**Kick-off: substation inspection robot**

A rental firm wants a wheeled inspection robot to hire out to substation operators. It patrols mapped outdoor lanes by itself, stops at each target and takes a zoom video picture and a thermal picture, by night and in rain. It also records sound, air temperature and humidity. The crews change every few weeks, so expect rough handling. We plan 200 a year.

**Seeing**
- Line of sight at least 650 mm above the ground, all round, from 25° below level to 80° above.
- From any aim to any other within 5 s.
- Each camera's front can take 0.5 kg of extra optics.
- A hand resting anywhere on a camera, 100 N downward, does no harm.

**Moving**
- At least 1 m/s on clear, level lanes; 20° ramps; 70 mm clear under the body.
- Turns round in a 1 m lane.
- 5 hours on a charge, at 36 V.

**Size**
- With the cameras in any position: at most 950 mm long, 550 mm wide and 1000 mm high.
- At most 100 kg, so that four people can lift it into a van at 25 kg each.

**Docking**
- The firm's docks have an upright tongue 20 mm wide, standing 120 mm out. On its end are two sprung contacts, 222 and 254 mm above the ground.
- The robot may arrive 10 mm off to either side.

**Safety and upkeep**
- If it touches a person, it stops within 20 mm.
- Emergency stops on the robot and on a hand remote.
- It can be pushed when switched off or flat.
- Batteries can be changed in the yard with hand tools, lifting no more than 10 kg at a time.
- Enclosures to IP54.

# The design

**What the ramp and the charge ask for**

I size everything for the full 100 kg, or 981 N. On a 20° ramp the robot needs 981 × sin 20° = 336 N. On 300 mm tyres that is 336 × 0.15 = 50 N m in all, or 25 N m each if the two lower wheels do the work. Two packs of 36 V and 25 Ah hold 1,800 Wh, which allows 360 W on average over five hours.

**Turning in a one-metre lane**

Steered wheels lose. To turn on the spot they stand at about 45°, where a 300 × 68 tyre takes up 260 mm across the robot. A pair leaves only 30 mm of the 550 mm allowed. So the four wheels are fixed and the robot skids round. Its bumpers sweep a circle of about 0.86 m.

Skidding sets the peak torque. If two wheels carry all the weight on ground with a grip of 0.8, each needs 490 × 0.8 × 0.15 = 59 N m.

**Four drives beside two batteries**

The hull is 270 mm wide, with 250 mm between the drive plates. Motors in line with the axles don't fit: each is 128 mm long, so an opposite pair takes 256 mm before any reducer. Even a robot 550 mm wide would have only about 100 mm left for two reducers. I stand the motors upright on right-angle 40:1 reducers, which leaves the space between the axles to the batteries.

A 400 W motor gives 1.27 × 40 × 0.92 = 47 N m. The drivers hold each wheel to 40 N m, and to 60 for seconds; the reducer is rated 44 and 70. At 3000 rpm the wheel turns at 75 rpm, or 1.18 m/s. The motor's brake holds 1.3 × 40 = 52 N m at each wheel.

The reducer's shaft carries no wheel load. A hollow C45 axle runs in two 6205 bearings, 18 mm between centres, inside the wheel's dish. The skid's side force puts 392 × 150 / 18 = 3.3 kN on a bearing and the weight adds 0.8 kN, against a static rating of 7.8 kN.

**Frame and skin**

The frame takes the wheel loads: a folded 3 mm steel floor with end walls, 8 mm drive plates and 20 × 20 × 3 tube, all S235 and welded. The 2 mm aluminium skin carries no wheel load, and comes off in halves with the hubs in place.

To stay upright on 20°, the centre of mass must lie below 172 / tan 20° = 473 mm. The packs stand on the floor, and they and the power electrics sit toward the tail to balance the camera head. I estimate a height of 292 mm, 4 mm toward the head: atan(168 / 292) = 30° before it tips. That needs testing.

**Cameras in front, scanner behind**

The laser scanner sees 190°. On the head it would turn with every aim, and each reading would need correcting for the pan angle. So it gets its own column at the tail and only finds the robot's place on the map. The price is that the column hides part of the cameras' view behind. Five ultrasonic probes watch the way ahead.

The video and thermal cameras sit on the two ends of one tilt shaft, 732 mm above the ground. A lamp and a wiper serve the video camera. The microphone and weather probe are on the column.

**Aiming without a brake**

A cable loop on the pan axis would have to unwind. Its longest move would be 360°, or 6 s at 60°/s. A slip ring allows endless turning, so the longest move is 180° in 3 s. Tilt runs from −30° to +90° at 30°/s, which takes 4 s.

Both axes use a NEMA 17 stepper, a 2:1 belt and a single-start worm on a 60-tooth bronze wheel. The lead angle is atan(1.25 / 16) = 4.5°, so it holds without current while friction stays above 0.08. That margin is thin for polished, greased flanks and needs a vibration test. With their centre 40 mm in front of the caps, the extra optics ask 1 kg × 9.81 × 0.15 m = 1.5 N m of a tilt drive rated at 8.

The worm's carrier swings to set the mesh and is then clamped. Wear therefore opens up play until the next service.

**Water and leads**

Foam gaskets, squeezed by about a third, close the hull's covers. A membrane vent lets it breathe and five valves drain the floor. The space under the deck hoods is open to the air, so the leads to pedestal and column cross it in closed ducts. Those to the cameras then pass through the slip ring and the 14 mm bore of the tilt shaft. Skin seams rely on sealant, which must be renewed whenever a half comes off.

**Stopping**

The soft edges switch after 5 mm and give 10 mm more. From 0.08 m/s, with 0.1 s for relay and brakes, the robot runs 8 mm plus a fraction for braking. So it is held to that speed within 0.8 m of an echo, when turning on the spot and when docking. Full speed needs 2 m clear; slowing down takes 1.18 × 0.2 + 1.18² / 2 = 0.93 m.

Edges, remote and stop button cut the drives without the processor. The drivers brake the motors electrically until the brakes bite. Above 10° of slope, speed is held to 0.15 m/s so that a hard stop doesn't pitch the robot over.

**Meeting the dock**

An acetal funnel at the tail opens from 22 to 47 mm, so a 20 mm tongue may be 13 mm off. Two nickel-plated copper contacts sit at its floor. When docked, the bumper stays 23 mm clear of the dock.

**Making two hundred a year**

Sheet parts are laser-cut and folded, so a change needs no tool. Both camera housings come from one extrusion, with solid ribs for the cap screws. Wheels number 800 a year and are sand-cast in A356, then turned. Shafts and hubs are turned; end plates, camera caps and carriers are milled. Motors, reducers, drivers, sensors, tyres, bearings and seals are bought.

**Building and servicing**

The order is frame, drives, hubs, skin, wheels, deck, column, pedestal and head. Batteries and electronics tray go in last, through the hatch. To change a pack, undo four knobs and four M5 screws, take off the hatch and its two brackets, disconnect and lift out the tray, and pull the pack up by its strap. The tail-side pack comes out second, because it must first slide about 107 mm forward to reach the opening. A drive also comes out with the deck in place. The head's leads must be plugged in before it is lowered, which makes removing it slow.

**Check against the memo**

- Size: met; 852 mm long (limit 950), about 460 mm wide at the worst pan (550), 883 mm high at the worst tilt (1000).
- Mass: to be weighed; the budget is 85 kg, but the parts may add up to about 92. Four handles on the deck share the lift, but their openings, 64 × 18.5 mm, are too small for a hand, so larger handles must replace them.
- Sight height and tilt: met; 732 mm for 650, −30° to +90° for −25° to +80°.
- Sight all round: missed. Behind the robot the column hides a sector about 25° wide from each camera, up to about 12° above level, so the robot must turn for such a target. Will the buyer accept that?
- Aiming time: to be tested; 4 s by calculation, before ramps and the final approach, which is always from the same side.
- Extra optics: missed for now; the tilt drive can carry them, but the front caps have no mount for them yet. Each cap must get one, on the video side clear of the wiper.
- Hand on a camera: missed wherever it rests more than 80 mm from the tilt axis. At the visor's tip, with the cameras tilted 23° down, it makes 100 N × 0.151 m = 15 N m, above the tilt drive's 8. Worm and wheel must be sized to hold 15 + 1.5 = 16.5 N m, hand and optics together, which may widen the head.
- Speed: met, 1.18 m/s for 1.
- Ramp: torque met, 25 of 40 N m a wheel; balance to be tested.
- Ground clearance: met, 81 mm under the drain valves for 70.
- Turning: met on even ground, with 0.86 m and 245 × 0.8 × 0.15 = 29 N m a wheel. With all the weight on two wheels it takes 59 of the 60 N m that the drivers allow for seconds, so that is to be tested.
- Five hours at 36 V: voltage met; running time to be tested.
- Docking: to be tested. The funnel takes in a tongue 13 mm off, but then the tongue must give sideways or the tyres must creep.
- Touching a person: to be tested at the bumpers, about 13 mm from 0.08 m/s; missed at the sides, which have no soft edge, and at full speed, where braking alone takes 1.18² / (2 × 0.8 × 9.81) = 0.089 m. At full speed it depends on the ultrasonic probes, which is the main safety trade-off. A safety-rated laser scanner facing forward must stop the robot before it reaches anyone, and both sides need soft edges; range, mass and cost have to be worked out. The model that follows has none of the changes in this list yet, and it can't be released without them.
- Emergency stops: missed on the robot while it moves; the remote's radio link is to be tested. The button is about 25 mm from a tyre and must move up onto the column; until then, a moving robot should be stopped by the remote.
- Pushing: missed as it stands. A switch under the hatch opens the brakes, but it needs 24 V: the key must be on or, with flat packs, a separate battery plugged in. The switch must get a small 24 V battery of its own, charged from the packs.
- Battery change: met, 8 kg a pack for 10.
- Sound: met, by the microphone on the column.
- Air temperature and humidity: to be tested. The probe sits against the column, just below the 22 W scanner; if their heat reaches it, it needs a ventilated shield or another place.
- Pictures by night and in rain: not shown. The lamp has only 3 W, so its reach must be worked out for the farthest target, which the buyer has yet to name. The thermal window has no wiper and must get one if drops spoil the picture.
- Patrol by itself: scanner and computer are in the model; the navigation has still to be proved on mapped lanes.
- Rough handling: knocks and van rides are to be tried on the head and aerials before release.
- IP54: to be tested.
- 200 a year: processes chosen to suit; not costed.

design.py (build123d, millimetres) builds the pieces and their assembly, and ends with product, the parts list, where each made piece names the folder of its shop programs. Its other words: bodies: what moves as one, the first standing still; joins: how the copies of a body hold; joints: a tree, each at 0 in the pose drawn; stops: copies that meet at the end of a range; couples: gears, screws, belts and cables; rolls: how it runs on the floor; springs: their two ends; cables: drawn only; order: each copy with the way it comes from, and how far; show: about six seconds of the product at work; along: threaded on before the wire is fixed; yearly: how many are made in a year; spec: the ratings, loads, sizes and flows of such a product; drives: what moves each axis; tools: tool points with their payload; unit: two parts of one bought reducer or screw. Part 1 of 6:

FILE: design.py
"""Four-wheeled substation inspection robot with a pan-tilt camera head and a laser scanner."""

import math
from functools import cache

from build123d import *


# ---- Sizes. The head end is -x and the column end +x; pieces of both ends are drawn for the column end.
# Standard parts
PITCH = {3: 0.5, 4: 0.7, 5: 0.8, 6: 1, 8: 1.25}
CLEAR = {3: 3.4, 4: 4.5, 5: 5.5, 6: 6.6, 8: 9}
SOCKET = {3: 2.5, 4: 3, 5: 4, 6: 5, 8: 6}
CAP_HEAD = {3: 5.5, 4: 7, 5: 8.5, 6: 10, 8: 13}
BUTTON_HEAD = {3: 5.7, 4: 7.6, 5: 9.5, 6: 10.5, 8: 14}
BEARINGS = {"6205": (25, 52, 15, 33.6), "6005": (25, 47, 12, 32), "608": (8, 22, 7, 12.5), "688": (8, 16, 5, 10.6)}  # bore, outside, width, inner ring
KEY, KEY_L, DRIVE_KEY_L, KEY_SUNK, KEY_PROUD = 5, 12, 25, 3, 2.3  # DIN 6885 keys, their seat and their keyway; the hollow 25 mm shafts take the 5 mm key too
LEAD_IN, TIGHT = 0.5, 0.02  # chamfer at a seat's mouth; interference of a pin, or of a bearing that has no clip
# The other bearing seats are drawn at their nominal size, for k5 on the shafts and H7 in the housings
CLINCH = {4: (5.4, 7.9, 2), 6: (8.7, 11, 4)}  # self-clinching nuts: shank, body, height
CLINCH_STUD_L, CLINCH_STANDOFF = 12, (4.2, 12)  # flush M4 stud; M3 standoff: diameter, length
RIVET_HOLE, RIVET_HEAD, RIVET_THREAD = 7, (10, 1), (-4.3, -9.8)  # M5 blind rivet nut
FOAM, FOAM_GAP, PAD_T, PAD_GAP = 1.5, 1, 6, 4  # closed-cell foam, thin and thick: free and fitted
PIN_D, PIN_L, STOP_PIN_L, PIN_SUNK, DOWEL_D, DOWEL_L, DOWEL_SUNK = 6, 20, 24, 8, 4, 10, 5.5  # ISO 8734 pins
PIN_HOLE, DOWEL_HOLE = PIN_D - TIGHT, DOWEL_D - TIGHT  # undersize reamers
SHOULDER_D, SHOULDER_L, SHOULDER_THREAD = 5, 10, (2, 8)  # M4 shoulder screw; its thread's start and end
WAVE_WASHER = (39.2, 46.6, 0.6, 2.2)  # for a 47 mm bore: bore, outside, sheet, and the height at which it gives 90 N (3.9 when free)
M4_WASHER = (4.3, 9, 0.8)  # ISO 7089
BUSH_HOLE, BUSH_BORE = 8, 5  # for the push-in cable bushes and drain valves
GLAND_PITCH, GLAND_HOLE, TWIN_GLAND_D = 1.5, 12.2, 25
TWIN_GLAND = (30, 7.2, 30, 9, 17.8, 21.6)  # flats, hexagon, height, thread, bore, seal
# Cable gland M12 x 1.5
GLAND_D = 12  # entry thread, major diameter
GLAND_TL = 8  # length of the entry thread, from the hexagon
GLAND_RING = 1  # sealing ring under the hexagon, squeezed
GLAND_S = 15  # spanner size of body and dome nut
GLAND_H = 21  # height above the panel, tightened
GLAND_HEX = 5.0  # top of the body's hexagon above the panel
GLAND_NECK = 12.4  # neck inside the dome nut
GLAND_SEAL = 9.8  # outside of the seal
GLAND_CMAX = 7  # thickest cable
GLAND_NS = 18  # spanner size of the locknut
GLAND_NT = 5  # thickness of the locknut
GLAND_PANEL = 2  # panel between sealing ring and locknut, as drawn

# Running gear
TYRE_D, TYRE_W, TREAD, TREAD_BLOCKS = 300, 68, 4, 44
TYRE_BORE = 198.5  # the rubber under the bead wires is squeezed onto the rim
AXLE_X, AXLE_Z = 172, TYRE_D / 2
RIM_D, BARREL_D, RIM_BACK, RIM_FRONT, RIM_LIP = 214, 188, -47, 15, 4
BEAD_D, BEAD_W, WELL_D, INNER_TUBE = 203, 8, 193, 1.2  # ISO 5775 rim 203 for a tyre with an inner tube; it goes over the back flange with its bead in the well
SPOKES, WHEEL_PCD, WHEEL_SPIGOT, LUG_SEAT = 5, 74, 40, 8
WHEEL_DISC = RIM_FRONT - 3
CAP_HOLLOW, CAP_FLOOR, LUG_BORE, DIMPLE, VALVE_HOLE = 34, -2, 17, 4, 11.3
SPOKE_SLOT, SPOKE_WEB = [(51, -7.5, 3.2), (88, -9.5, 3.2), (88, 9.5, 3.2), (51, 7.5, 3.2)], 4  # a sunken web closes the outer third of each slot
WHEEL_POSE = (37, 20, 8, 50)
HUB_FLANGE, HUB_FLANGE_T, HUB_PCD, HUB_D, HUB_L, HUB_PILOT, HUB_PILOT_L = 118, 8, 104, 64, 46, 50, 6
HUB_SEAT, HUB_GAP = 2, 3  # first bearing's shoulder, and the spacer between the two
HUB_GROOVE, AXLE_GROOVE, NECK_GROOVE, WORM_GROOVE = (55, 2.15), (23.9, 1.3), (49.5, 1.85), (6, 0.75)  # diameter, width: DIN 472 52, DIN 471 25, DIN 472 47, DIN 6799 6
HUB_CLIP = HUB_SEAT + 2 * BEARINGS["6205"][2] + HUB_GAP
AXLE_FLANGE, AXLE_FACE, AXLE_ENDS, AXLE_RELIEF = 92, 56, (-4, 61), (20, 24)  # the relief behind the keyway: diameter, start
SERVO, SERVO_PCD, SERVO_SHAFT, REDUCER_L, REDUCER_RATIO = 60, 70, 14, 100, 40  # 60 mm servo frame
MOTOR_RISE, MOTOR_L, MOTOR_SOCKET_Z, DRIVE_KEY_Z = 50, 128, 97, 16.5

# Frame and hull
HULL_X, HULL_Y, HULL_CUT_X, HULL_CUT_Y, SKIN = 300, 135, 256, 100, 2
FLOOR_Z, HULL_TOP, PAN_T, END_WALL_Y = 90, 343, 3, 96
FRAME_Y, FLOOR_TOP, WALL_X = HULL_Y - SKIN, FLOOR_Z + PAN_T, HULL_X - SKIN - PAN_T
TUBE, TUBE_WALL, TUBE_VENT, PLATE_T, PLATE_W, RAIL_X = 20, 3, 3.5, 8, 130, 237
RAIL_Y, RAIL_Z = FRAME_Y - TUBE / 2, HULL_TOP - TUBE / 2
POST_XS, POST_Y = (127, 227), 76
PAN_LIP, HUB_NOTCH = 32, (120, 76)  # the hull passes over the hubs: diameter, mouth
WALL_WINDOW, WALL_WINDOW_AT = (62, 156), (49, 232)  # the windows lighten the head end
DRAIN_XS, DRAIN_Y = (-255, -172, 188, 255), 86  # one in each of the floor's cells, and a fifth between the packs
SIDE_SCREWS, END_SCREW_YS, END_SCREW_Z = [(-55, -46), (55, -46), (0, 150)], (20, 80), 328  # the side screws lie behind each wheel, clear of its sidewall
SWITCH_HOLE, STOP_Z, STOP_ASIDE, KEY_SWITCH_Z, SOCKET_AT, LOW_SONAR_Z = 16.2, 274, 14, 281, (-15, 296), 186
SWITCH_PLATE, SWITCH_PLATE_Z = (12, 28, 1), 308
BUMPER_TOP, BUMPER_T, BUMPER_R, BUMPER_X, BUMPER_Y, BUMPER_STRIP = 168, 3, 440, 402, 208, 22
BUMPER_SCREW_YS, BUMPER_SCREW_Z, BUMPER_LEAD_Z, STRIP_HOLE, TREAD_GAP = (25, 75), 130, 151, 7, 16
EDGE_DEPTH, EDGE_NECK, EDGE_HOLLOW, EDGE_RAIL = 24, 2.5, 13, (3, 14)  # the hollow is the safety edge's overtravel
BUMPER_ARC = math.degrees(math.asin(BUMPER_Y / BUMPER_R))
GUIDE_Z, GUIDE_SIZE, GUIDE_SCREWS, CONTACT_Z, CONTACT_T, CONTACT_BUSH = 238, (90, 96, 46), [(0, -39), (0, 39)], 16, 5, 20
FUNNEL_FLOOR, FUNNEL_W, FUNNEL_SLOPE, GUIDE_BEVEL, GUIDE_SEAT, NUT_POCKET = 24, 22, 30, 2, 14, (16, 6)
GUIDE_WASHER = (6.4, 12, 1.6)  # ISO 7089; on the acetal the screws take only 1 N m, and their locker holds them
CONTACT_NUT, NUT_RECESS, LUG_T, LUG_SPRING, LUG_BARREL = (4, 7, 3.2), (10, 3.5), 0.8, 0.55, (7.4, 8.5, 14.5)  # the barrel: offset, start, end

# Deck
DECK_Z, DECK_RISE, DECK_X, DECK_Y, DECK_CUT_X, DECK_CUT_Y, HOOD_X = 345, 75, 329, 166, 265, 115, 114
VENT_R, VENT_UP, VENT_PITCH = 16.5, 50, 57
HANDLE_X, HANDLE_UP, HANDLE_PITCH, HANDLE_FOOT = 177, 17, 76, 7
TOP_PLATE_Z, TOP_PLATE_T, CABLE_HOLE = DECK_Z + DECK_RISE, 10, 36
HATCH_X, HATCH_Y, HATCH_TOP_Y, HATCH_TOP, KNOB_X, KNOB_UP, BRACKET_T = 110, 168, 134, 391, 70, 28, 3
BAY_X, BAY_WALL_X, BAY_SCREW_XS, LIP_SCREW, RIB_XS = 109, 139, (150, 205), (280, 60), (146, 206)
COLLAR_X, COLLAR_D, COLLAR_GASKET, BAY_PORT_Y, COLUMN_LEAD, COLUMN_LEAD_Y = 177, 50, (38, 56), -98, 5, 4
BRACKET_X, HATCH_SEAL = BAY_X - SKIN - PAD_GAP, 3  # the end gaskets stand so far over the bay covers' edges
POST_L = TOP_PLATE_Z - SKIN - HULL_TOP
RECEIVER_X, RECEIVER_Y, RECEIVER_SIZE, RECEIVER_TOP, RECEIVER_SCREW, RECEIVER_AERIAL = 192, -115, (64, 42), 465, 24, -7
RECEIVER_LID_SCREWS, RECEIVER_BOARD_Z = (27, 16), 44

# Electrics in the hull. What is heavy lies low and toward the column, against the weight of the head
BATTERY, BATTERY_XS, BATTERY_NOTCH, BATTERY_LEAD_Y = (106, 218, 185), (-24.5, 82), (28, 26), 55  # two packs, each of which lifts out through the hatch
STRAP, STRAP_WELL, PAD_XS, PAD_Y = (25, 3), (92, 70, 26), (-38, 54), 90
TRAY_Z, TRAY_T, TRAY_X, TRAY_Y, TRAY_SCREW_X = 282, 3, 100, 110, 40
EAR = 3.5  # thickness of the bought units' mounting ears
DRIVER_Y, DRIVER_Z, DRIVER_EARS = 55, 197, 54
UPPER_Z, CONVERTER_X, CONVERTER_EARS, POWER_Y, POWER_EARS = 291, 265, 69, 50, 25
SAFETY_BOX, SAFETY_Z, SAFETY_EARS = (60, 90, 30), 260, 51
COMPUTER_AT, COMPUTER_EARS, FUSE_AT, FUSE_EARS, IMU_EARS = (-50, 0), 88, (50, 72), 41, 24
DRIVER_BOX, CONVERTER_BOX, CONTACTOR_BOX, FUSE_BOX, COMPUTER_BOX, IMU_BOX, ROUTER_BOX = (72, 94, 32), (48, 124, 32), (56, 36, 46), (52, 70, 40), (92, 160, 46), (36, 34, 20), (56, 76, 22)
BOARD_T, BOARD_CORNER, SOCKET_H, CONTROLLER_AT, CONTROLLER_SIZE, CONTROLLER_RISE = 1.6, 2, 7, (50, -30), (90, 130), CLINCH_STANDOFF[1] - TRAY_T
CONTROLLER_HOLES = [(x, y) for x in (-40, 40) for y in (-60, 0, 60)]
CONTROLLER_SOCKETS = {
    "supply": (-37, -44), "safety": (-37, -20), "pedestal": (-37, 18), "computer": (-37, 40),
    "contactor": (37, -50), "stop": (37, -35), "drives": (37, -16), "column": (37, 28), "receiver": (37, 44),
}
RELEASE_AT = (-8, -57)

# Column
COLUMN_X, COLUMN_HALF, COLUMN_Y, COLUMN_H, COLUMN_R, COLUMN_CAP = 164, 46, 55, 358, 12, 3
COLUMN_PORTS = [(x, s * y) for x, y in ((-20, 45.5), (36, 44)) for s in (-1, 1)]
SPINE_WALL, SPINE_RIB = 4, 8
COVER_EDGE, COVER_SCREW_X, COVER_SCREW_ZS, COLUMN_PLUGS = 2, -6, (28, 182, 337), [(28, 28), (28, 135)]
SCANNER_Z, SCANNER_H, SCANNER_CENTRE, TAB_ZS, TAB_XS, TAB_T = 205, 155, 38, (232, 334), (25, 53), 3
AERIAL_BOX, AERIAL_BOX_AT, AERIAL_SCREWS, AERIAL_X = (50, 63, 34), (9, 90), (15, 20), -3
MIC_Z, MIC_D, MIC_OUT, MIC_SCREW_ZS, MIC_CAP_Z, MIC_CAP_SCREW = 25, 52, 28, (85, 155), 173, 27
PROBE_Z, PILOT_Z, ROUTER_Z, ROUTER_EARS, SCANNER_LEAD_Z, SCANNER_LEAD_HOLE = 142, 317, 295, 45, 222, 20

# Pedestal and neck
PAN_X, PEDESTAL_Z = -186, TOP_PLATE_Z + TOP_PLATE_T
PEDESTAL_X, PEDESTAL_Y, PEDESTAL_H, PEDESTAL_WALL = 74, 66, 130, 4
PEDESTAL_FEET, LID_RIM, LID_T, LID_SCREW_X, LID_SCREW_DOWN = (50, 45), 4, 18, 45, 12
PEDESTAL_TUBE_L = PEDESTAL_H - LID_RIM - FOAM_GAP
WING_Z, WING_H, WING_OUT, WING_CUT, WING_BEVEL, PORT_Y, WING_LEAD_X, WING_WINDOW = 73, 46, 56, (14, 10), 1.5, 54, -30, 32
PEDESTAL_REBATE, REBATE_R, REBATE_PLAY, LID_SEAT = 0.5, 3, 0.2, 13.5  # the milled seats of floor and lid
LID_LAND, SERVICE_WINDOW, BACK_COVER_ZS, BACK_SCREWS = 2, (84, 80), (14, 124), [(54, 26), (54, 104), (106, WING_Z)]
SONAR_BOX, SONAR_BOX_X = (20, 56, 12), -57
NECK_D, NECK_H, NECK_FLANGE, NECK_PCD, NECK_PILOT, NECK_PILOT_L = 120, 44, 8, 100, 60, 14
SCALLOP_D, SCALLOP_IN, SCALLOP_BLEND = 130, 38, 5
NECK_SEAT, NECK_GAP = -11, 21  # lower bearing's shoulder, and the spacer between the two
NECK_CLIP = NECK_SEAT + 2 * BEARINGS["6005"][2] + NECK_GAP
SHAFT_D, SHAFT_BORE, SHAFT_SHOULDER, SPINDLE_FLANGE, SPINDLE_PCD, SPINDLE_PILOT = 25, 14, 30, 64, 48, 24

# Worm drive, the same for pan and tilt: z points into the wall that carries it, x to the worm
MODULE, WHEEL_TEETH, WHEEL_FACE, WHEEL_HUB, WORM_D, WORM_L, WORM_WAY, BACKLASH = 1.25, 60, 12, 38, 16, 28, 19.5, 0.03  # as the mesh is set, the flanks are a film of grease apart
LAP_DEPTH, LAP_WIDTH = 0.06, 3.2  # the hollow that is lapped into each flank of a worm wheel
WORM_LEAD = math.pi * MODULE
LEAD_ANGLE = math.degrees(math.atan(MODULE / WORM_D))
WORM_X, MESH_Z, BOSS_L = (MODULE * WHEEL_TEETH + WORM_D) / 2, -24, 9.5
CARRIER_W, CARRIER_BASE, CHEEK_IN, CHEEK_OUT, MOTOR_WALL, CARRIER_SCREWS, CARRIER_RELIEF = 40, 9.3, 31, 42, 5, (58, 17.5), (29.5, 16)
CARRIER_PIVOT, CARRIER_EAR, PIVOT_SEAT = (MODULE * WHEEL_TEETH / 2, -49), 56, 12  # on the pitch line, so that the worm's thrust doesn't swing the carrier
PLUNGER_POST, PLUNGER_Z, PLUNGER_L, PLUNGER_STROKE, PLUNGER_NOSE, POST_NOTCH, KEY_BORE = (63.5, 32), -7, 22, 3, 1, (60, 27), (9, 12)  # the nose stands out by the stroke when free
WHEEL_PIN_R, WHEEL_PIN_ANGLE, STOP_PIN_R, WHEEL_HOLE, WHEEL_HOLE_PCD = 30, 210, 33, 11, 52
BELT_PITCH, BELT_TEETH, SMALL_PULLEY, LARGE_PULLEY, BELT_C, PULLEY_Y = 2, 79, 20, 40, 48.58, 44.5  # GT2 belt, 158 long
NEMA, NEMA_L, NEMA_HOLES, NEMA_PILOT, NEMA_LEADS_Z = 42.3, 40, 31, 22, -34.6  # NEMA 17
RETAINER_T, RETAINER_SCREW, VANE_T, VANE_R, VANE_SCREWS = 2, 15.5, 1, 33, (24.5, 5)
STANDOFF_L, BOARD_POSTS, BRIDGE_POSTS, BRIDGE_T, SPOT_FACE = 45, (-30, 40), (14, 46), 4, (9, 1)
SLIP_RING_BODY, SLIP_RING_FLANGE, SLIP_RING_ROTOR, SLIP_RING_PCD, COUPLING_L = (22, 33), (44.5, 2.4), (7.8, 9), 35, 6  # 22 mm capsule; diameters and lengths
CHEEK_END, BELT_TAKE_UP = MESH_Z - 16, 1.5  # the motor slides so far each way
AXIS_BOARD_X, AXIS_BOARD_SIZE, HOME_SWITCH_X = -36, (34, 90), -VANE_R - VANE_T / 2
AXIS_SOCKETS = {"bus in": (-7, 39), "bus out": (-7, -39), "motor": (2, 30), "auxiliary": (0, -30.5)}

# Head
TILT_Z, PAN_POSE, TILT_POSE, TILT_RANGE = 732, 36, 6, (-33, 93)  # from stop to stop; the controller stays 3 degrees inside
HEAD_HALF, END_PLATE_T, END_SPIGOT, GASKET, GASKET_GAP = 72, 8, 4, 1.2, 1
HEAD_TOP, HEAD_BOTTOM, HEAD_BASE, HEAD_BULGE, HEAD_CREASE, HEAD_WALL, HEAD_FLOOR = 68, -113, 70, 86, -66, 3.5, 8
HEAD_PORTS = [(s * x, y) for x, y in ((64, 46), (78, -20), (61, -101)) for s in (-1, 1)]
HEAD_DOWELS, GASKET_STOP, PLATE_SKIN = [(s * 45, HEAD_BOTTOM + HEAD_FLOOR / 2) for s in (-1, 1)], 8, 3
SPIGOT_PLAY = 1  # the dowels alone locate an end plate, and its spigot stands clear of the extruded wall
TRACK_D, TRACK_CONE = 24, (62, 63.5)  # the tilt shaft's ends are stepped down, so that wheel and bearings pass clear of the seals' tracks
SWITCH_BOX, SWITCH_X, SWITCH_EARS = (22, 48, 14), 91, 30
NAME_PLATE, NAME_PLATE_Y = (60, 22, 1), -86
BARREL_HALF, DRIVE_FACE = HEAD_HALF - END_PLATE_T - GASKET_GAP, HEAD_HALF - END_PLATE_T - END_SPIGOT
SHAFT_LEAD_Z, SHAFT_LEAD_HOLE, FLANGE_D, FLANGE_T, FLANGE_PILOT, FLANGE_SCREW_R, TILT_SEAL = -40, 12, 56, 15, 35, 23, 40
FLANGE_PILOT_L, O_RING_CORD, O_RING_GROOVE, O_RING_Z = 5, 3.5, (TRACK_D + 6, 4.4), -2.9  # the groove is deeper than the keyway, and beyond the key
FLANGE_SEAT, SEAT_D, SEAT_CORD, SEAT_GROOVE = 49, 56.6, 1.5, (39, 1.15)  # the flat seat in a housing's side, and its O-ring

# Cameras: z is the line of sight, y is up
CAMERA_Y, HOUSING_R, HOUSING_CROWN, HOUSING_KNEE, HOUSING_BOTTOM, HOUSING_FOOT, HOUSING_WALL = 138, 55, 3, -27, -60, 33, 3
HOUSING_HALF, CAP_T, CAP_SINK, CAP_BEVEL, CAP_HOLLOW_D = 100, 11, 4.4, 2, 80
HOUSING_PORTS = [(s * x, y) for x, y in ((41, 27), (39, -38)) for s in (-1, 1)]
HOUSING_RIB, CROWN_WALL, PURGE_ZS = 5.5, 5.5, (15, 50)
CAP_Z, FRONT_Z = HOUSING_HALF + GASKET_GAP, HOUSING_HALF + GASKET_GAP + CAP_T
SHAFT_HALF, END_KEY_Z = CAMERA_Y - FLANGE_SEAT + FLANGE_PILOT_L, 80.5
WINDOW_D, WINDOW_T, APERTURE, GERMANIUM_D = 70, 3, 64, 42
BEZEL_L = 6  # its back stands 1 mm clear of the thermal camera's lens
SHIELD_T, SHIELD_REAR, VISOR, SHIELD_LEG = 1.5, -HOUSING_HALF, 139, 14
SHIELD_SCREW_ZS = {"video": (-55, -35), "thermal": (-55, 55)}
SLED_T, SLED_Y, SLED_SCREWS, MODULE_SCREW_ZS, ZOOM_L, THERMAL_L = 2, -30, (13, -46), (-70, -30), 95, 80
WIPER_AT, WIPER_PARK, WIPER_SWEEP, WIPER_LIFT, WIPER_BOSS, WIPER_SHAFT, WIPER_PRESS = (-39, -20), 72, 80, 2.5, 7, 4, 0.04
ARM_BAR, ARM_Z, ARM_HINGE, ARM_TAIL, ARM_SWING, CLEVIS_W, WIPER_PIN, BLADE_X, BLADE_L, BLADE_H, BLADE_ROCK = 4, 13, 10, -9, 3.8, 8, 2, 39, 46, 4.5, 4.8
SPRING_D, SPRING_WIRE, SPRING_COILS, SPRING_FREE, SPRING_FITTED, SPRING_FOOT, SPRING_SEAT = 4, 0.4, 8, 12, 8, 4.5, 4.5  # 2.4 N under the tail, 1.6 N on the blade
LAMP_Y, LAMP_Z, LAMP_D, LAMP_L, LAMP_SCREW_X, SADDLE_W, SADDLE_TOP = 88, -15, 50, 110, 6, 24, 66
LAMP_BORE, LAMP_FLOOR, LED_Z, LAMP_LEAD = 36, 11, 86, 6


# ---- Drawing aids
def frame(origin, z=(0, 0, 1), x=None):
    """A place whose z axis points out of the face."""
    return Location(Plane(origin, x_dir=x, z_dir=z))


def on(points, z=0, down=False):
    return [frame((x, y, z), (0, 0, -1 if down else 1), (1, 0, 0)) for x, y in points]


def ring(diameter, count, start=0):
    return [(diameter / 2 * math.cos(a), diameter / 2 * math.sin(a)) for a in (math.radians(start + 360 * k / count) for k in range(count))]


def four(x, y):
    return [(sx * x, sy * y) for sx in (-1, 1) for sy in (-1, 1)]


def both_sides(points):
    """The half outline, and its mirror image about the y axis."""
    return [*points, *[(-p[0], *p[1:]) for p in reversed(points)]]


def outline(points):
    """A sketch through corners (x, y) or (x, y, radius)."""
    corners = [tuple(p[:2]) for p in points]
    if sum(a[0] * b[1] - a[1] * b[0] for a, b in zip(corners, corners[1:] + corners[:1])) < 0:
        corners.reverse()
    with BuildSketch() as sketch:
        Polygon(*corners, align=None)
        for x, y, radius in [p for p in points if len(p) > 2]:
            fillet(sketch.vertices().sort_by_distance((x, y, 0))[0], radius)
    return sketch.sketch


def pocket_outline(corners):
    """Rounded for a 12 mm mill."""
    return outline([(*corner, 6.5) for corner in corners])


def beside(sketch, centres, radius):
    """The corners where round ribs at these centres meet the wall."""
    on_rib = lambda point: any(abs((point - Vector(*centre)).length - radius) < 0.01 for centre in centres)
    return [v for v in sketch.vertices() if on_rib(Vector(v)) and any(not on_rib(e @ 0.5) for e in sketch.edges() if e.distance_to(v) < 0.001)]


def half_section(points):
    """(radius, z) corners, to be revolved about z."""
    return Plane.XZ * outline(points)


def bent(points, thickness, radius):
    """The section of a bent sheet: the points run along one face, and the metal lies to their left."""
    path = [Vector(*p) for p in points]
    left = [Vector(a.Y - b.Y, b.X - a.X).normalized() for a, b in zip(path, path[1:])]
    near, far = [points[0]], [tuple(path[0] + left[0] * thickness)[:2]]
    for corner, a, b in zip(path[1:], left, left[1:]):
        inner, turns_left = corner + (a + b) * (thickness / (1 + a.dot(b))), a.cross(b).Z > 0
        near.append((corner.X, corner.Y, radius + thickness * turns_left))
        far.append((inner.X, inner.Y, radius + thickness * (not turns_left)))
    return outline([*near, points[-1], tuple(path[-1] + left[-1] * thickness)[:2], *reversed(far)])


def block(xs, ys, zs, mode=Mode.ADD):
    with Locations((sum(xs) / 2, sum(ys) / 2, sum(zs) / 2)):
        Box(abs(xs[1] - xs[0]), abs(ys[1] - ys[0]), abs(zs[1] - zs[0]), mode=mode)


def boss(places, diameter, height, mode=Mode.ADD):
    with Locations(*places):
        Cylinder(diameter / 2, height, align=(Align.CENTER, Align.CENTER, Align.MIN), mode=mode)


def drill(places, diameter, depth):
    with Locations(*places):
        Hole(diameter / 2, depth)


def tap(places, size, depth):
    """A blind thread, with its core drilled two pitches deeper."""
    drill(places, size, depth)
    drill(places, round(size - PITCH[size], 1), depth + 2 * PITCH[size])


def ream(places, diameter, depth):
    """A blind seat for a pin, with its core drilled deeper for the reamer's lead."""
    inward = [at * Rot(180, 0, 0) for at in places]
    boss(inward, diameter, depth, Mode.SUBTRACT)
    boss(inward, round(diameter - 0.2, 1), depth + 1.5, Mode.SUBTRACT)


def counterbore(places, size, sunk, depth):
    drill(places, CLEAR[size], depth)
    drill(places, CAP_HEAD[size] + 1, sunk)


def countersink(places, size, depth):
    """For an ISO 10642 head."""
    drill(places, CLEAR[size], depth)
    with Locations(*places):
        Cone(0, 1.12 * size, 1.12 * size, align=(Align.CENTER, Align.CENTER, Align.MAX), mode=Mode.SUBTRACT)


def lead_in(places, diameter):
    with Locations(*places):
        Cone(diameter / 2 - LEAD_IN, diameter / 2 + LEAD_IN, 2 * LEAD_IN, align=(Align.CENTER, Align.CENTER, Align.MAX), mode=Mode.SUBTRACT)


def clip_groove(radius, z, diameter, width):
    return [(radius, z), (diameter / 2, z), (diameter / 2, z + width), (radius, z + width)]


def key_seat(z, diameter=SHAFT_D):
    """A closed seat for a parallel key, on a shaft's -x side."""
    with BuildSketch(Plane((KEY_SUNK - diameter / 2, 0, z), x_dir=(0, 0, 1), z_dir=(-1, 0, 0))) as seat:
        SlotOverall(KEY_L, KEY)
    extrude(seat.sketch, amount=KEY, mode=Mode.SUBTRACT)


def keyway(zs, diameter=SHAFT_D):
    block((-diameter / 2 - KEY_PROUD, 0), (-KEY / 2, KEY / 2), zs, Mode.SUBTRACT)


def way(place, direction=(0, 0, 1)):
    return [round(v, 6) for v in (place * Pos(*direction)).position - place.position]


def spot(place, point=(0, 0, 0)):
    return [round(v, 4) for v in (place * Pos(*point)).position]


# ---- Frames that the pieces are placed in
ENDS = [Rot(0, 0, 180), Location()]
HUBS = [frame((x, y, AXLE_Z), (0, y, 0), (-y, 0, 0)) for x, y in four(AXLE_X, HULL_Y)]  # z outward, y up
AXLES = [hub * Rot(0, 0, turn) for hub, turn in zip(HUBS, WHEEL_POSE)]
WHEELS = [axle * Pos(0, 0, AXLE_FACE) for axle in AXLES]
REDUCERS = [hub * Pos(0, 0, -SKIN - PLATE_T) for hub in HUBS]
MOTOR_SEAT = frame((0, MOTOR_RISE, SERVO / 2 - REDUCER_L), (0, 1, 0), (1, 0, 0))
MOTORS = [reducer * MOTOR_SEAT for reducer in REDUCERS]
COLUMN = Pos(COLUMN_X, 0, PEDESTAL_Z)
PEDESTAL = Pos(PAN_X, 0, PEDESTAL_Z)
NECK = PEDESTAL * Pos(0, 0, PEDESTAL_H)
HEAD = Pos(PAN_X, 0, TILT_Z) * Rot(0, 0, PAN_POSE)
SPINDLE = HEAD * Pos(0, 0, HEAD_BOTTOM)
BARREL = HEAD * frame((0, 0, 0), (0, -1, 0), (1, 0, 0))  # z along the tilt axis, y up
END_PLATES = [BARREL * Rot(0, turn, 0) * Pos(0, 0, HEAD_HALF) for turn in (0, 180)]
DRIVES = [NECK * Pos(0, 0, -LID_T), BARREL * Pos(0, 0, DRIVE_FACE) * Rot(0, 0, -90)]  # pan, tilt
WORM_WHEELS = [drive * Pos(0, 0, MESH_Z) * Rot(0, 0, turn) for drive, turn in zip(DRIVES, (PAN_POSE, -TILT_POSE))]
WORM_AXIS = frame((WORM_X, 0, MESH_Z), (0, 1, 0), (-1, 0, 0))
WORMS = [drive * WORM_AXIS for drive in DRIVES]
STEPPERS = [worm * Pos(0, -BELT_C, CHEEK_OUT - MOTOR_WALL) for worm in WORMS]
TILT_SHAFT = BARREL * Rot(0, 0, -90 - TILT_POSE)
VIDEO, THERMAL = CAMERAS = [HEAD * Rot(0, TILT_POSE, 0) * frame((0, y, 0), (-1, 0, 0), (0, -1, 0)) for y in (CAMERA_Y, -CAMERA_Y)]
WIPER = VIDEO * Pos(*WIPER_AT, FRONT_Z) * Rot(0, 0, WIPER_PARK)


def flange_seat(side):
    """On a housing's inner side: z toward the head, -x up."""
    return frame((side * FLANGE_SEAT, 0, 0), (side, 0, 0), (0, -1, 0))


def hull_corner(side, z):
    return frame(((HULL_X + HULL_CUT_X) / 2, side * (HULL_Y + HULL_CUT_Y) / 2, z), (HULL_Y - HULL_CUT_Y, side * (HULL_X - HULL_CUT_X), 0), (0, 0, 1))


def end_face(y, z, x=HULL_X, out=1):
    return frame((x, y, z), (out, 0, 0), (0, out, 0))


def facet(start, end, up):
    """On the deck's slope that rises from the skirt's edge start-end: x along that edge, y up the slope."""
    a, b = Vector(*start, DECK_Z), Vector(*end, DECK_Z)
    run = (b - a).normalized()
    return frame((a + b) / 2, Vector(run.Y, -run.X, 1), run) * Pos(0, up)


def hatch_slope(side, x):
    rise = Vector(0, side * (HATCH_TOP_Y - HATCH_Y), HATCH_TOP - DECK_Z).normalized()
    return frame(Vector(x, side * HATCH_Y, DECK_Z) + rise * KNOB_UP, Vector(0, side * rise.Z, -side * rise.Y), (1, 0, 0))


FLANGES = [VIDEO * flange_seat(1), THERMAL * flange_seat(-1)]
FLANGE_SCREWS = ring(2 * FLANGE_SCREW_R, 4, 45)
STOP_SEAT, KEY_SEAT = hull_corner(-1, STOP_Z) * Pos(0, -STOP_ASIDE), hull_corner(1, KEY_SWITCH_Z)
SOCKET_SEAT = frame((SOCKET_AT[0], -HULL_Y, SOCKET_AT[1]), (0, -1, 0), (1, 0, 0))
DECK_EDGE = [(HOOD_X, -DECK_Y), (DECK_CUT_X, -DECK_Y), (DECK_X, -DECK_CUT_Y), (DECK_X, DECK_CUT_Y), (DECK_CUT_X, DECK_Y), (HOOD_X, DECK_Y)]
FACETS = [facet(start, end, 0) for start, end in zip(DECK_EDGE, DECK_EDGE[1:])]
HANDLE_SEATS = [facet((HANDLE_X + s, s * DECK_Y), (HANDLE_X - s, s * DECK_Y), HANDLE_UP) for s in (-1, 1)]
HANDLE_FEET = [(-HANDLE_PITCH / 2, 0), (HANDLE_PITCH / 2, 0)]
RECEIVER_SEAT = facet((RECEIVER_X - 1, -DECK_Y), (RECEIVER_X + 1, -DECK_Y), (DECK_Y + RECEIVER_Y) * math.sqrt(2))
RECEIVER = Pos(RECEIVER_SEAT.position)
KNOBS = [hatch_slope(side, x) for side in (-1, 1) for x in (-KNOB_X, KNOB_X)]
POSTS = [(x, s * POST_Y) for x in POST_XS for s in (-1, 1)]
BAY_SCREWS = [(x, s * y) for x, y in (*[(x, RAIL_Y) for x in BAY_SCREW_XS], LIP_SCREW) for s in (-1, 1)]
BAY_Z = HULL_TOP + RIVET_HEAD[1]  # bay covers and tray sit on the rivet nuts' heads
COLLAR_H, BAY_PORT = TOP_PLATE_Z - PAD_GAP - BAY_Z - SKIN, (RECEIVER_X, BAY_PORT_Y)
END_SCREWS = [(s * y, END_SCREW_Z) for y in END_SCREW_YS for s in (-1, 1)]
GUIDE = end_face(0, GUIDE_Z)
CONTACTS = [(0, -CONTACT_Z), (0, CONTACT_Z)]
LOW_SONAR = end_face(0, LOW_SONAR_Z, -HULL_X, -1)
DRAINS = on([(x, DRAIN_Y) for x in (*DRAIN_XS, sum(BATTERY_XS) / 2)], FLOOR_TOP)
SAFETY_RELAY = end_face(0, SAFETY_Z, -WALL_X)
DRIVERS = [end_face(y, DRIVER_Z, WALL_X, -1) for y in (-DRIVER_Y, DRIVER_Y)]  # one for each side's two motors
CONVERTER = Pos(CONVERTER_X, 0, FLOOR_TOP)
CONTACTOR, IMU = [end_face(y, UPPER_Z, WALL_X, -1) for y in (POWER_Y, -POWER_Y)]
COMPUTER, CONTROLLER = [Pos(*at, TRAY_Z + TRAY_T) for at in (COMPUTER_AT, CONTROLLER_AT)]
FUSE = Pos(*FUSE_AT, TRAY_Z + TRAY_T) * Rot(0, 0, -90)
BACK_SEATS = [end_face(s * y, z, PEDESTAL_X) for y, z in BACK_SCREWS for s in (-1, 1)]
PLUNGER_SEAT = end_face(PLUNGER_POST[1], PLUNGER_Z, PLUNGER_POST[0] - PIN_D / 2 - PLUNGER_NOSE)
ROUTER_SEAT = end_face(0, ROUTER_Z, COLUMN_HALF - SPINE_RIB, -1)
AERIAL_SEATS = [frame((AERIAL_BOX_AT[0], s * COLUMN_Y, AERIAL_BOX_AT[1]), (0, s, 0), (1, 0, 0)) for s in (-1, 1)]
AERIAL_LEADS = [seat * Pos(-2, 0) for seat in AERIAL_SEATS]
LID_SCREWS = [frame((x, y, -LID_SCREW_DOWN), (0, y, 0), (1, 0, 0)) for x, y in four(LID_SCREW_X, PEDESTAL_Y)]
WING_SEATS = [Rot(turn, 0, 0) * Pos(0, PEDESTAL_Y, 0) for turn in (0, 180)]
WING_LEADS = [Pos(WING_LEAD_X, 0, WING_Z) * seat * Rot(-90, 0, 0) for seat in WING_SEATS]
WING_PORT = frame((WING_CUT[0] / 2 - PEDESTAL_X, (WING_OUT + WING_CUT[1]) / 2, 0), (WING_CUT[1] - WING_OUT, WING_CUT[0], 0))
FRONT_PORTS = [end_face(y, WING_Z, -PEDESTAL_X, -1) for y in (-PORT_Y, PORT_Y)]


def ears(place, reach, z=0):
    return [place * Pos(0, y, z) for y in (-reach, reach)]


def pair(x, y):
    return [(x, -y), (x, y)]


WALL_EARS = [*ears(CONVERTER, CONVERTER_EARS), *(e for at in DRIVERS for e in ears(at, DRIVER_EARS)), *ears(CONTACTOR, POWER_EARS), *ears(IMU, IMU_EARS), *ears(SAFETY_RELAY, SAFETY_EARS)]
TRAY_EARS = [*ears(COMPUTER, COMPUTER_EARS), *ears(FUSE, FUSE_EARS)]
CARRIER_HOLES = [CARRIER_PIVOT, *pair(*CARRIER_SCREWS)]


# ---- Frame: welded steel
@cache
def make_floor_pan():
    outer = WALL_X + PAN_T
    with BuildPart() as pan:
        section = bent(both_sides([(PAN_LIP - outer, HULL_TOP), (-outer, HULL_TOP), (-outer, FLOOR_Z)]), PAN_T, PAN_T)
        extrude(Plane.XZ * section, amount=FRAME_Y, both=True)
        corner = [(HULL_CUT_X - 1.5, FRAME_Y), (WALL_X - 5, HULL_CUT_Y + 4.8), (WALL_X - 5, END_WALL_Y), (HULL_X, END_WALL_Y)]
        plan = both_sides([*[(x, -y) for x, y in corner], *reversed(corner)])
        extrude(outline(plan), amount=HULL_TOP, mode=Mode.INTERSECT)
        drill([end * end_face(s * y, BUMPER_SCREW_Z, outer) for end in ENDS for y in BUMPER_SCREW_YS for s in (-1, 1)], CLINCH[6][0], PAN_T)
        drill([end * end_face(y, z, outer) for end in ENDS for y, z in END_SCREWS], CLINCH[4][0], PAN_T)
        drill([end * at for end in ENDS for at in on(pair(*LIP_SCREW), HULL_TOP)], RIVET_HOLE, PAN_T)
        drill([end * end_face(0, BUMPER_LEAD_Z, outer) for end in ENDS], BUSH_HOLE, PAN_T)
        drill(WALL_EARS, 4, PAN_T)
        drill([GUIDE * at for at in on(GUIDE_SCREWS, -SKIN)], CLINCH[6][0], PAN_T)
        drill([GUIDE * at for at in on(CONTACTS, -SKIN)], CONTACT_BUSH, PAN_T)
        drill([LOW_SONAR * Pos(0, 0, -SKIN)], 12, PAN_T)
        drill(DRAINS, BUSH_HOLE, PAN_T)
        with BuildSketch(*[Plane(end_face(s * WALL_WINDOW_AT[0], WALL_WINDOW_AT[1], -WALL_X, -1)) for s in (-1, 1)]):
            RectangleRounded(*WALL_WINDOW, 10)
        extrude(amount=PAN_T, mode=Mode.SUBTRACT)
    return pan.part


@cache
def make_corner_seal():
    """Bonded on the floor; it covers the bend's relief, and the hull's cut corner squeezes its free edge."""
    start, end, side = RAIL_X + 5, HULL_X - 0.4, HULL_Y - 0.4
    with BuildPart() as seal:
        rim = [(start, side), (HULL_CUT_X, side), (end, HULL_CUT_Y - 0.4), (end, END_WALL_Y), (WALL_X - 4, END_WALL_Y)]
        extrude(outline([*rim, (WALL_X - 4, END_WALL_Y - 6), (WALL_X - 7, END_WALL_Y - 6), (start + 8, side - 8), (start, side - 8)]), amount=PAD_T)
    return seal.part


@cache
def make_drive_plate():
    """The reducer's seat. Its origin is on the wheel's axis, on the inner face."""
    foot, top = FLOOR_TOP - AXLE_Z, HULL_TOP - TUBE - AXLE_Z
    with BuildPart() as plate:
        extrude(outline(both_sides([(PLATE_W / 2, foot), (PLATE_W / 2, 45, 10), (TUBE, 85, 20), (TUBE, top)])), amount=PLATE_T)
        drill(on([(0, 0)], PLATE_T), HUB_PILOT, PLATE_T)
        lead_in(on([(0, 0)], PLATE_T), HUB_PILOT)
        drill(on(ring(HUB_PCD, 4, 45), PLATE_T), 6, PLATE_T)
        drill(on(SIDE_SCREWS, PLATE_T), 4, PLATE_T)
        countersink(on(ring(SERVO_PCD, 4, 45), PLATE_T), 5, PLATE_T)
    return plate.part


def frame_tube(length):
    """20 x 20 x 3 square tube along x, with a vent for welding."""
    with BuildPart() as tube:
        with BuildSketch(Plane.YZ):
            RectangleRounded(TUBE, TUBE, TUBE_WALL + 0.5)
            RectangleRounded(TUBE - 2 * TUBE_WALL, TUBE - 2 * TUBE_WALL, 0.5, mode=Mode.SUBTRACT)
        extrude(amount=length / 2, both=True)
        drill(on([(0, 0)], TUBE / 2), TUBE_VENT, TUBE_WALL)
    return tube.part


@cache
def make_sill():
    return frame_tube(2 * AXLE_X - PLATE_W)


@cache
def make_lower_cross_tube():
    return frame_tube(2 * (FRAME_Y - PLATE_T))


@cache
def make_battery_stop():
    return frame_tube(2 * (FRAME_Y - TUBE))


@cache
def make_upper_cross_tube():
    with BuildPart() as tube:
        add(frame_tube(2 * (FRAME_Y - TUBE)))
        drill(on([(-POST_Y, 0), (POST_Y, 0)], TUBE / 2), CLEAR[6], TUBE)
    return tube.part


@cache
def make_top_rail():
    with BuildPart() as rail:
        add(frame_tube(2 * RAIL_X))
        drill(on([(s * x, 0) for x in (TRAY_SCREW_X, *BAY_SCREW_XS) for s in (-1, 1)], TUBE / 2), RIVET_HOLE, TUBE_WALL)
    return rail.part


# ---- Hull and bumpers
def hull_half(side):
    """Half of the hull's skin. It comes off with the hubs in place, and uncovers the drives and the end walls."""
    # The halves meet in a seam on the centre line of both ends
    # The seams lie on the end walls, and get a bead of sealant, as does the lower edge
    path = [(side * x, side * y) for x, y in both_sides([(HULL_X, 0.25), (HULL_X, HULL_CUT_Y), (HULL_CUT_X, HULL_Y)])]
    with BuildPart() as hull:
        extrude(Pos(0, 0, FLOOR_Z) * bent(path, SKIN, 3), amount=HULL_TOP - FLOOR_Z)
        hubs = [hub for hub in HUBS if hub.position.Y * side > 0]
        with BuildSketch(*[Plane(hub) for hub in hubs]):
            Circle(HUB_NOTCH[0] / 2)
            Rectangle(HUB_NOTCH[1], AXLE_Z, align=(Align.CENTER, Align.MAX))
        extrude(amount=-SKIN, mode=Mode.SUBTRACT)
        drill([hub * at for hub in hubs for at in on(SIDE_SCREWS)], 5, SKIN)
        for out in (-1, 1):
            drill([end_face(side * y, END_SCREW_Z, out * HULL_X, out) for y in END_SCREW_YS], 5, SKIN)
            drill([end_face(side * y, BUMPER_SCREW_Z, out * HULL_X, out) for y in BUMPER_SCREW_YS], CLEAR[6] + 0.4, SKIN)
            drill([end_face(0, BUMPER_LEAD_Z, out * HULL_X, out)], 10, SKIN)
        drill([GUIDE * at for at in on(GUIDE_SCREWS)], CLEAR[6] + 0.4, SKIN)
        drill([GUIDE * at for at in on(CONTACTS)], CONTACT_BUSH + 1, SKIN)
        drill([LOW_SONAR], 13, SKIN)
        drill([KEY_SEAT] if side > 0 else [STOP_SEAT, SOCKET_SEAT], SWITCH_HOLE, SKIN)
    return hull.part


@cache
def make_near_hull():
    return hull_half(-1)


@cache
def make_far_hull():
    return hull_half(1)


@cache
def make_bumper_plate():
    centre, bend_end, rear = BUMPER_X - BUMPER_R, HULL_X + 3 * BUMPER_T, AXLE_X + TYRE_D / 2 + TREAD_GAP
    tip = centre + BUMPER_R * math.cos(math.radians(BUMPER_ARC))
    with BuildPart() as plate:
        section = bent([(BUMPER_X + 1, BUMPER_TOP), (HULL_X, BUMPER_TOP), (HULL_X, BUMPER_SCREW_Z - 12)], BUMPER_T, BUMPER_T)
        extrude(Plane.XZ * section, amount=BUMPER_Y, both=True)
        with BuildSketch():
            half = [(HULL_X - 1, END_WALL_Y), (bend_end, END_WALL_Y), (rear, HULL_Y, 20), (rear, BUMPER_Y - 8, 10), (tip, BUMPER_Y), (BUMPER_X + 1, BUMPER_Y)]
            add(outline([*half, *[(p[0], -p[1], *p[2:]) for p in reversed(half)]]))
            with Locations((centre, 0)):
                Circle(BUMPER_R, mode=Mode.INTERSECT)
        extrude(amount=BUMPER_TOP, mode=Mode.INTERSECT)
        drill([end_face(s * y, BUMPER_SCREW_Z, HULL_X + BUMPER_T) for y in BUMPER_SCREW_YS for s in (-1, 1)], CLEAR[6], BUMPER_T)
        drill([end_face(0, BUMPER_LEAD_Z, HULL_X + BUMPER_T)], BUSH_HOLE, BUMPER_T)
    return plate.part


def bumper_arc(section):
    with BuildPart() as arc:
        revolve(Rot(0, 0, -BUMPER_ARC) * half_section(section), Axis.Z, 2 * BUMPER_ARC)
    return arc.part


@cache
def make_bumper_strip():
    """Rolled, and stitch-welded under the plate's edge."""
    with BuildPart() as strip:
        add(bumper_arc([(BUMPER_R - BUMPER_T, -BUMPER_STRIP), (BUMPER_R, -BUMPER_STRIP), (BUMPER_R, 0), (BUMPER_R - BUMPER_T, 0)]))
        drill([end_face(0, BUMPER_LEAD_Z - BUMPER_TOP + BUMPER_T, BUMPER_R)], STRIP_HOLE, BUMPER_T + 1)  # the safety edge's lead
    return strip.part


def edge_section(half):
    """The corners are (out from the strip, up from the safety edge's middle), and are mirrored downward."""
    return [(BUMPER_R + p[1], (BUMPER_T - BUMPER_STRIP) / 2 + p[0], *p[2:]) for p in both_sides([(p[1], p[0], *p[2:]) for p in half])]


@cache
def make_edge_rail():
    thickness, height = EDGE_RAIL
    return bumper_arc(edge_section([(0, height / 2), (thickness, height / 2)]))


@cache
def make_safety_edge():
    """A hollow bulb on a narrower foot, which holds the rail."""
    (rail, height), half, hollow = EDGE_RAIL, (BUMPER_STRIP + BUMPER_T) / 2, EDGE_DEPTH - 4
    with BuildPart() as edge:
        add(bumper_arc(edge_section([(rail, height / 2), (0, height / 2), (0, half - EDGE_NECK), (rail, half - EDGE_NECK), (rail, half, 2), (EDGE_DEPTH, half, 11)])))
        add(bumper_arc(edge_section([(hollow - EDGE_HOLLOW, half - 4, 2), (hollow, half - 4, 7)])), mode=Mode.SUBTRACT)
    return edge.part


@cache
def make_charging_guide():
    """The funnel leads the dock's tongue onto the two contacts."""
    width, height, depth = GUIDE_SIZE
    mouth = FUNNEL_W / 2 + (depth - FUNNEL_FLOOR) * math.tan(math.radians(FUNNEL_SLOPE))
    with BuildPart() as guide:
        with BuildSketch():
            RectangleRounded(width, height, 4)
        extrude(amount=depth)
        chamfer(guide.edges().group_by(Axis.Z)[-1], GUIDE_BEVEL)
        extrude(Plane.XZ * outline(both_sides([(FUNNEL_W / 2, FUNNEL_FLOOR), (mouth, depth)])), amount=height, both=True, mode=Mode.SUBTRACT)
        drill(on(GUIDE_SCREWS, depth), CLEAR[6], depth)
        drill(on(GUIDE_SCREWS, depth), GUIDE_WASHER[1] + 1, depth - GUIDE_SEAT)
        boss(on(CONTACTS, down=True), CONTACT_BUSH - 0.6, SKIN + PAN_T + 1)  # these insulate the leads from the wall
        drill(on(CONTACTS, down=True), CLEAR[4], FUNNEL_FLOOR)
        drill(on(CONTACTS, down=True), *NUT_POCKET)
        drill(on(CONTACTS, FUNNEL_FLOOR), *NUT_RECESS)
    return guide.part

@cache
def make_charging_contact():
    with BuildPart() as contact:
        with BuildSketch():
            RectangleRounded(21.5, 24, 2)
        extrude(amount=CONTACT_T)
        countersink(on([(0, 0)], CONTACT_T), 4, CONTACT_T)
    return contact.part


# ---- Wheel hubs and wheels
@cache
def make_hub_housing():
    seat, c = BEARINGS["6205"][1] / 2, LEAD_IN
    pilot = HUB_PILOT / 2 - 0.02
    with BuildPart() as housing:
        outside = [(pilot - c, -HUB_PILOT_L), (pilot, c - HUB_PILOT_L), (pilot, -SKIN), (HUB_FLANGE / 2, -SKIN), (HUB_FLANGE / 2, HUB_FLANGE_T - c), (HUB_FLANGE / 2 - c, HUB_FLANGE_T), (HUB_D / 2, HUB_FLANGE_T, 2), (HUB_D / 2, HUB_L - c), (HUB_D / 2 - c, HUB_L)]
        groove = clip_groove(seat, HUB_CLIP, *HUB_GROOVE)[::-1]
        revolve(half_section([*outside, (seat + c, HUB_L), (seat, HUB_L - c), *groove, (seat, HUB_SEAT), (22, HUB_SEAT), (22, -HUB_PILOT_L)]), Axis.Z)
        drill(on(ring(HUB_PCD, 4, 45), HUB_FLANGE_T), CLEAR[6], HUB_FLANGE_T + SKIN)
    return housing.part


def sleeve(bore, outside, length):
    with BuildPart() as part:
        boss([Location()], outside, length)
        drill(on([(0, 0)], length), bore, length)
    return part.part


@cache
def make_hub_spacer():
    return sleeve(46, BEARINGS["6205"][1] - 0.2, HUB_GAP)


@cache
def make_axle_spacer():
    """Between the inner rings; faced together with the hub spacer."""
    return sleeve(SHAFT_D + 0.1, 32, HUB_GAP)


@cache
def make_axle():
    r, c, (back, nose), (relief, socket) = SHAFT_D / 2, LEAD_IN, AXLE_ENDS, AXLE_RELIEF
    spigot = WHEEL_SPIGOT / 2 - 0.03
    with BuildPart() as axle:
        groove = clip_groove(r, HUB_SEAT - AXLE_GROOVE[1], *AXLE_GROOVE)
        land = [(r, HUB_CLIP), (16.5, HUB_CLIP), (17.5, HUB_CLIP + 2.5), (17.5, AXLE_FACE - 8, 1)]  # for the 35 mm seal
        flange = [(AXLE_FLANGE / 2, AXLE_FACE - 8), (AXLE_FLANGE / 2, AXLE_FACE - c), (AXLE_FLANGE / 2 - c, AXLE_FACE), (spigot, AXLE_FACE), (spigot, nose - c), (spigot - c, nose)]
        bore = [(relief / 2, nose), (relief / 2, socket), (SERVO_SHAFT / 2, socket), (SERVO_SHAFT / 2, back + c), (SERVO_SHAFT / 2 + c, back)]
        revolve(half_section([(r - c, back), (r, back + c), *groove, *land, *flange, *bore]), Axis.Z)
        keyway((back, socket), SERVO_SHAFT)
        drill(on(ring(WHEEL_PCD, SPOKES), AXLE_FACE), 8, 8)
    return axle.part


def wheel_windows():
    """One twin spoke's slot, and the window beside it."""
    slot = [(53, -6, 2), (75, -7, 2), (75, 7, 2), (53, 6, 2)]
    window = [(50, -7, 4), (86, -26.5, 5), (91, 0, 60), (86, 26.5, 5), (50, 7, 4)]
    return outline(slot), Rot(0, 0, 180 / SPOKES) * outline(window)


def cut_windows(top, bottom):
    """Cast with 2 degrees of draft; they widen toward the back."""
    for sketch in wheel_windows():
        widest = Face(sketch.wire().offset_2d((RIM_FRONT - bottom) * math.tan(math.radians(2))))
        with BuildPart() as window:
            extrude(Pos(0, 0, bottom) * widest, amount=top - bottom, taper=2)
        with PolarLocations(0, SPOKES):
            add(window.part, mode=Mode.SUBTRACT)


WELL_TOPS = (RIM_BACK + RIM_LIP + BEAD_W, RIM_FRONT - RIM_LIP - BEAD_W)
WELL_FEET = (WELL_TOPS[0] + (BEAD_D - WELL_D) / 2, WELL_TOPS[1] - (BEAD_D - WELL_D) / 2)
WHEEL_SECTION = [
    (WHEEL_SPIGOT / 2 + LEAD_IN, 0), (BARREL_D / 2, 0, 2), (BARREL_D / 2, RIM_BACK + 1), (BARREL_D / 2 + 1, RIM_BACK), (RIM_D / 2, RIM_BACK, 1), (RIM_D / 2, RIM_BACK + RIM_LIP),
    (BEAD_D / 2, RIM_BACK + RIM_LIP), (BEAD_D / 2, WELL_TOPS[0]), *[(WELL_D / 2, z) for z in WELL_FEET], (BEAD_D / 2, WELL_TOPS[1]),
    (BEAD_D / 2, RIM_FRONT - RIM_LIP), (RIM_D / 2, RIM_FRONT - RIM_LIP), (RIM_D / 2, RIM_FRONT, 2), (RIM_D / 2 - 6, RIM_FRONT), (BARREL_D / 2 + 1, WHEEL_DISC),
    (WHEEL_SPIGOT / 2, WHEEL_DISC), (WHEEL_SPIGOT / 2, LEAD_IN),
]
VALVE_SEAT = Rot(0, 0, 180 / SPOKES) * frame((BARREL_D / 2, 0, -20), (-1, 0, 0), (0, 0, 1))


@cache
def make_wheel():
    lugs = on(ring(WHEEL_PCD, SPOKES), WHEEL_DISC)
    with BuildPart() as wheel:
        revolve(half_section(WHEEL_SECTION), Axis.Z)
        cut_windows(RIM_FRONT, -1)
        with BuildSketch(Plane.XY.offset(WHEEL_DISC)), PolarLocations(0, SPOKES):
            add(outline(SPOKE_SLOT))
        extrude(amount=-SPOKE_WEB, mode=Mode.SUBTRACT)
        drill(lugs, CLEAR[8], WHEEL_DISC)
        drill(lugs, LUG_BORE, WHEEL_DISC - LUG_SEAT)
        drill(on(ring(WHEEL_PCD - 4, SPOKES, 180 / SPOKES), WHEEL_DISC), DIMPLE, 3)
        drill([VALVE_SEAT * Pos(0, 0, 1)], VALVE_HOLE, 7)  # TR13 valve hole
    return wheel.part


@cache
def make_hub_cap():
    spigot = WHEEL_SPIGOT / 2 + 0.04
    with BuildPart() as cap:
        hollow = [(0, CAP_FLOOR), (CAP_HOLLOW / 2, CAP_FLOOR), (CAP_HOLLOW / 2, -6)]
        revolve(half_section([*hollow, (spigot - LEAD_IN, -6), (spigot, LEAD_IN - 6), (spigot, 0), (26, 0), (26, 1.5), (25, 2.5), (21, 2.5), (20, 3.5), (0, 3.5)]), Axis.Z)
    return cap.part


@cache
def make_tyre():
    """With its inner tube, which holds the air and bulges into the rim's well."""
    r, half, bead = TYRE_D / 2, TYRE_W / 2, (RIM_FRONT - RIM_BACK) / 2 - RIM_LIP
    wall = [(bead, TYRE_BORE / 2), (bead, RIM_D / 2 + 0.5), (half - 2, RIM_D / 2 + 0.5), (half, 122, 30)]
    with BuildPart() as tyre:
        crown = both_sides([*wall, (half, r - 3, 15), (12, r, 60)])
        revolve(half_section([(p[1], p[0], *p[2:]) for p in crown]), Axis.Z)
        air = both_sides([(bead - 6, TYRE_BORE / 2 - 1), (bead - 6, 112), (half - 6, 120), (half - 6, r - 10, 10)])
        revolve(half_section([(p[1], p[0], *p[2:]) for p in air]), Axis.Z, mode=Mode.SUBTRACT)
        for z in (-18, -6, 6, 18):
            revolve(half_section([(r - TREAD, z - 1.2), (r + 1, z - 1.2), (r + 1, z + 1.2), (r - TREAD, z + 1.2)]), Axis.Z, mode=Mode.SUBTRACT)
        with Locations((0, 0, -half), (0, 0, half)):
            Torus(r - 20, 0.8, mode=Mode.SUBTRACT)  # the line between sidewall and shoulder
        for row, (z, width) in enumerate(((-27, 18), (-12, 12), (0, 12), (12, 12), (27, 18))):
            depth = TREAD + (7 if width > 12 else 0.5)
            with Locations((0, 0, z)), PolarLocations(r, TREAD_BLOCKS, 180 / TREAD_BLOCKS * row):
                Box(2 * depth, 4, width, mode=Mode.SUBTRACT)
        belly = both_sides([(z, radius + INNER_TUBE / 2) for z, radius in ((bead - 5, BEAD_D / 2), (bead - BEAD_W, BEAD_D / 2), (bead - BEAD_W - (BEAD_D - WELL_D) / 2, WELL_D / 2))])
        revolve(half_section([*[(radius, z) for z, radius in belly], *[(radius + INNER_TUBE, z) for z, radius in reversed(belly)]]), Axis.Z)
        boss([Pos(0, 0, -(RIM_FRONT + RIM_BACK) / 2) * VALVE_SEAT * Rot(180, 0, 0)], 14, 6, Mode.SUBTRACT)  # the valve's foot is vulcanised in here
    return tyre.part


@cache
def make_valve():
    wall = (WELL_D - BARREL_D) / 2
    with BuildPart() as valve:
        revolve(half_section([(1.5, -wall - 3), (7, -wall - 3), (7, -wall), (VALVE_HOLE / 2, -wall), (VALVE_HOLE / 2, 0.4), (7, 0.8), (4, 10), (4, 22), (1.5, 22)]), Axis.Z)
    return valve.part


# ---- Deck
def deck_outline(inset):
    """The skirt's edge, moved in by inset."""
    corner = math.atan2(DECK_Y - DECK_CUT_Y, DECK_X - DECK_CUT_X)
    half = [(DECK_X - inset, DECK_CUT_Y - inset * math.tan(math.pi / 4 - corner / 2)), (DECK_CUT_X - inset * math.tan(corner / 2), DECK_Y - inset), (HOOD_X, DECK_Y - inset)]
    return outline([*half, *[(x, -y) for x, y in reversed(half)]])


def faceted(places, start, ridge=0):
    """What lies behind five planes, with its ridges rounded."""
    with BuildPart() as solid:
        block((start, DECK_X + 20), (-DECK_Y - 20, DECK_Y + 20), (DECK_Z - 5, TOP_PLATE_Z + 5))
        for at in places:
            split(bisect_by=Plane(at), keep=Keep.BOTTOM)
        if ridge:
            fillet([e for e in solid.edges() if e.bounding_box().size.Z > 1 and e.center().X > start + 1], ridge)
    return solid.part


def hood(receiver=False):
    """Five facets at 45 degrees, folded from one blank, with five half-round vents."""
    with BuildPart() as part:
        add(faceted(FACETS, HOOD_X, 2 * SKIN))
        add(faceted([at * Pos(0, 0, -SKIN) for at in FACETS], HOOD_X - 5, SKIN), mode=Mode.SUBTRACT)
        add(faceted([at * Rot(90, 0, 0) for at in FACETS], HOOD_X - 5), mode=Mode.INTERSECT)  # the edges are cut square to the sheet
        add(faceted([at * Pos(0, DECK_RISE * math.sqrt(2)) * Rot(90, 0, 0) for at in FACETS], HOOD_X - 5), mode=Mode.SUBTRACT)
        vents = [FACETS[2] * Pos(k * VENT_PITCH, VENT_UP) for k in (-1, 0, 1)] + [FACETS[1] * Pos(-2, VENT_UP), FACETS[3] * Pos(2, VENT_UP)]
        with BuildSketch(*[Plane(at) for at in vents]) as vent:
            Circle(VENT_R)
            Rectangle(2 * VENT_R, VENT_R, align=(Align.CENTER, Align.MIN), mode=Mode.INTERSECT)
            fillet(vent.vertices().group_by(Axis.Y)[0], 1)
        extrude(amount=SKIN + 1, both=True, mode=Mode.SUBTRACT)
        drill([seat * at for seat in HANDLE_SEATS for at in on(HANDLE_FEET, 1)], CLEAR[4], SKIN + 2)
        if receiver:
            drill([RECEIVER_SEAT * Pos(x, 0, 1) for x in (-RECEIVER_SCREW, RECEIVER_SCREW)], 4, SKIN + 2)
            drill([RECEIVER_SEAT * Pos(0, 0, 1)], BUSH_HOLE, SKIN + 2)
    return part.part


@cache
def make_head_hood():
    return hood()


@cache
def make_column_hood():
    return hood(receiver=True)
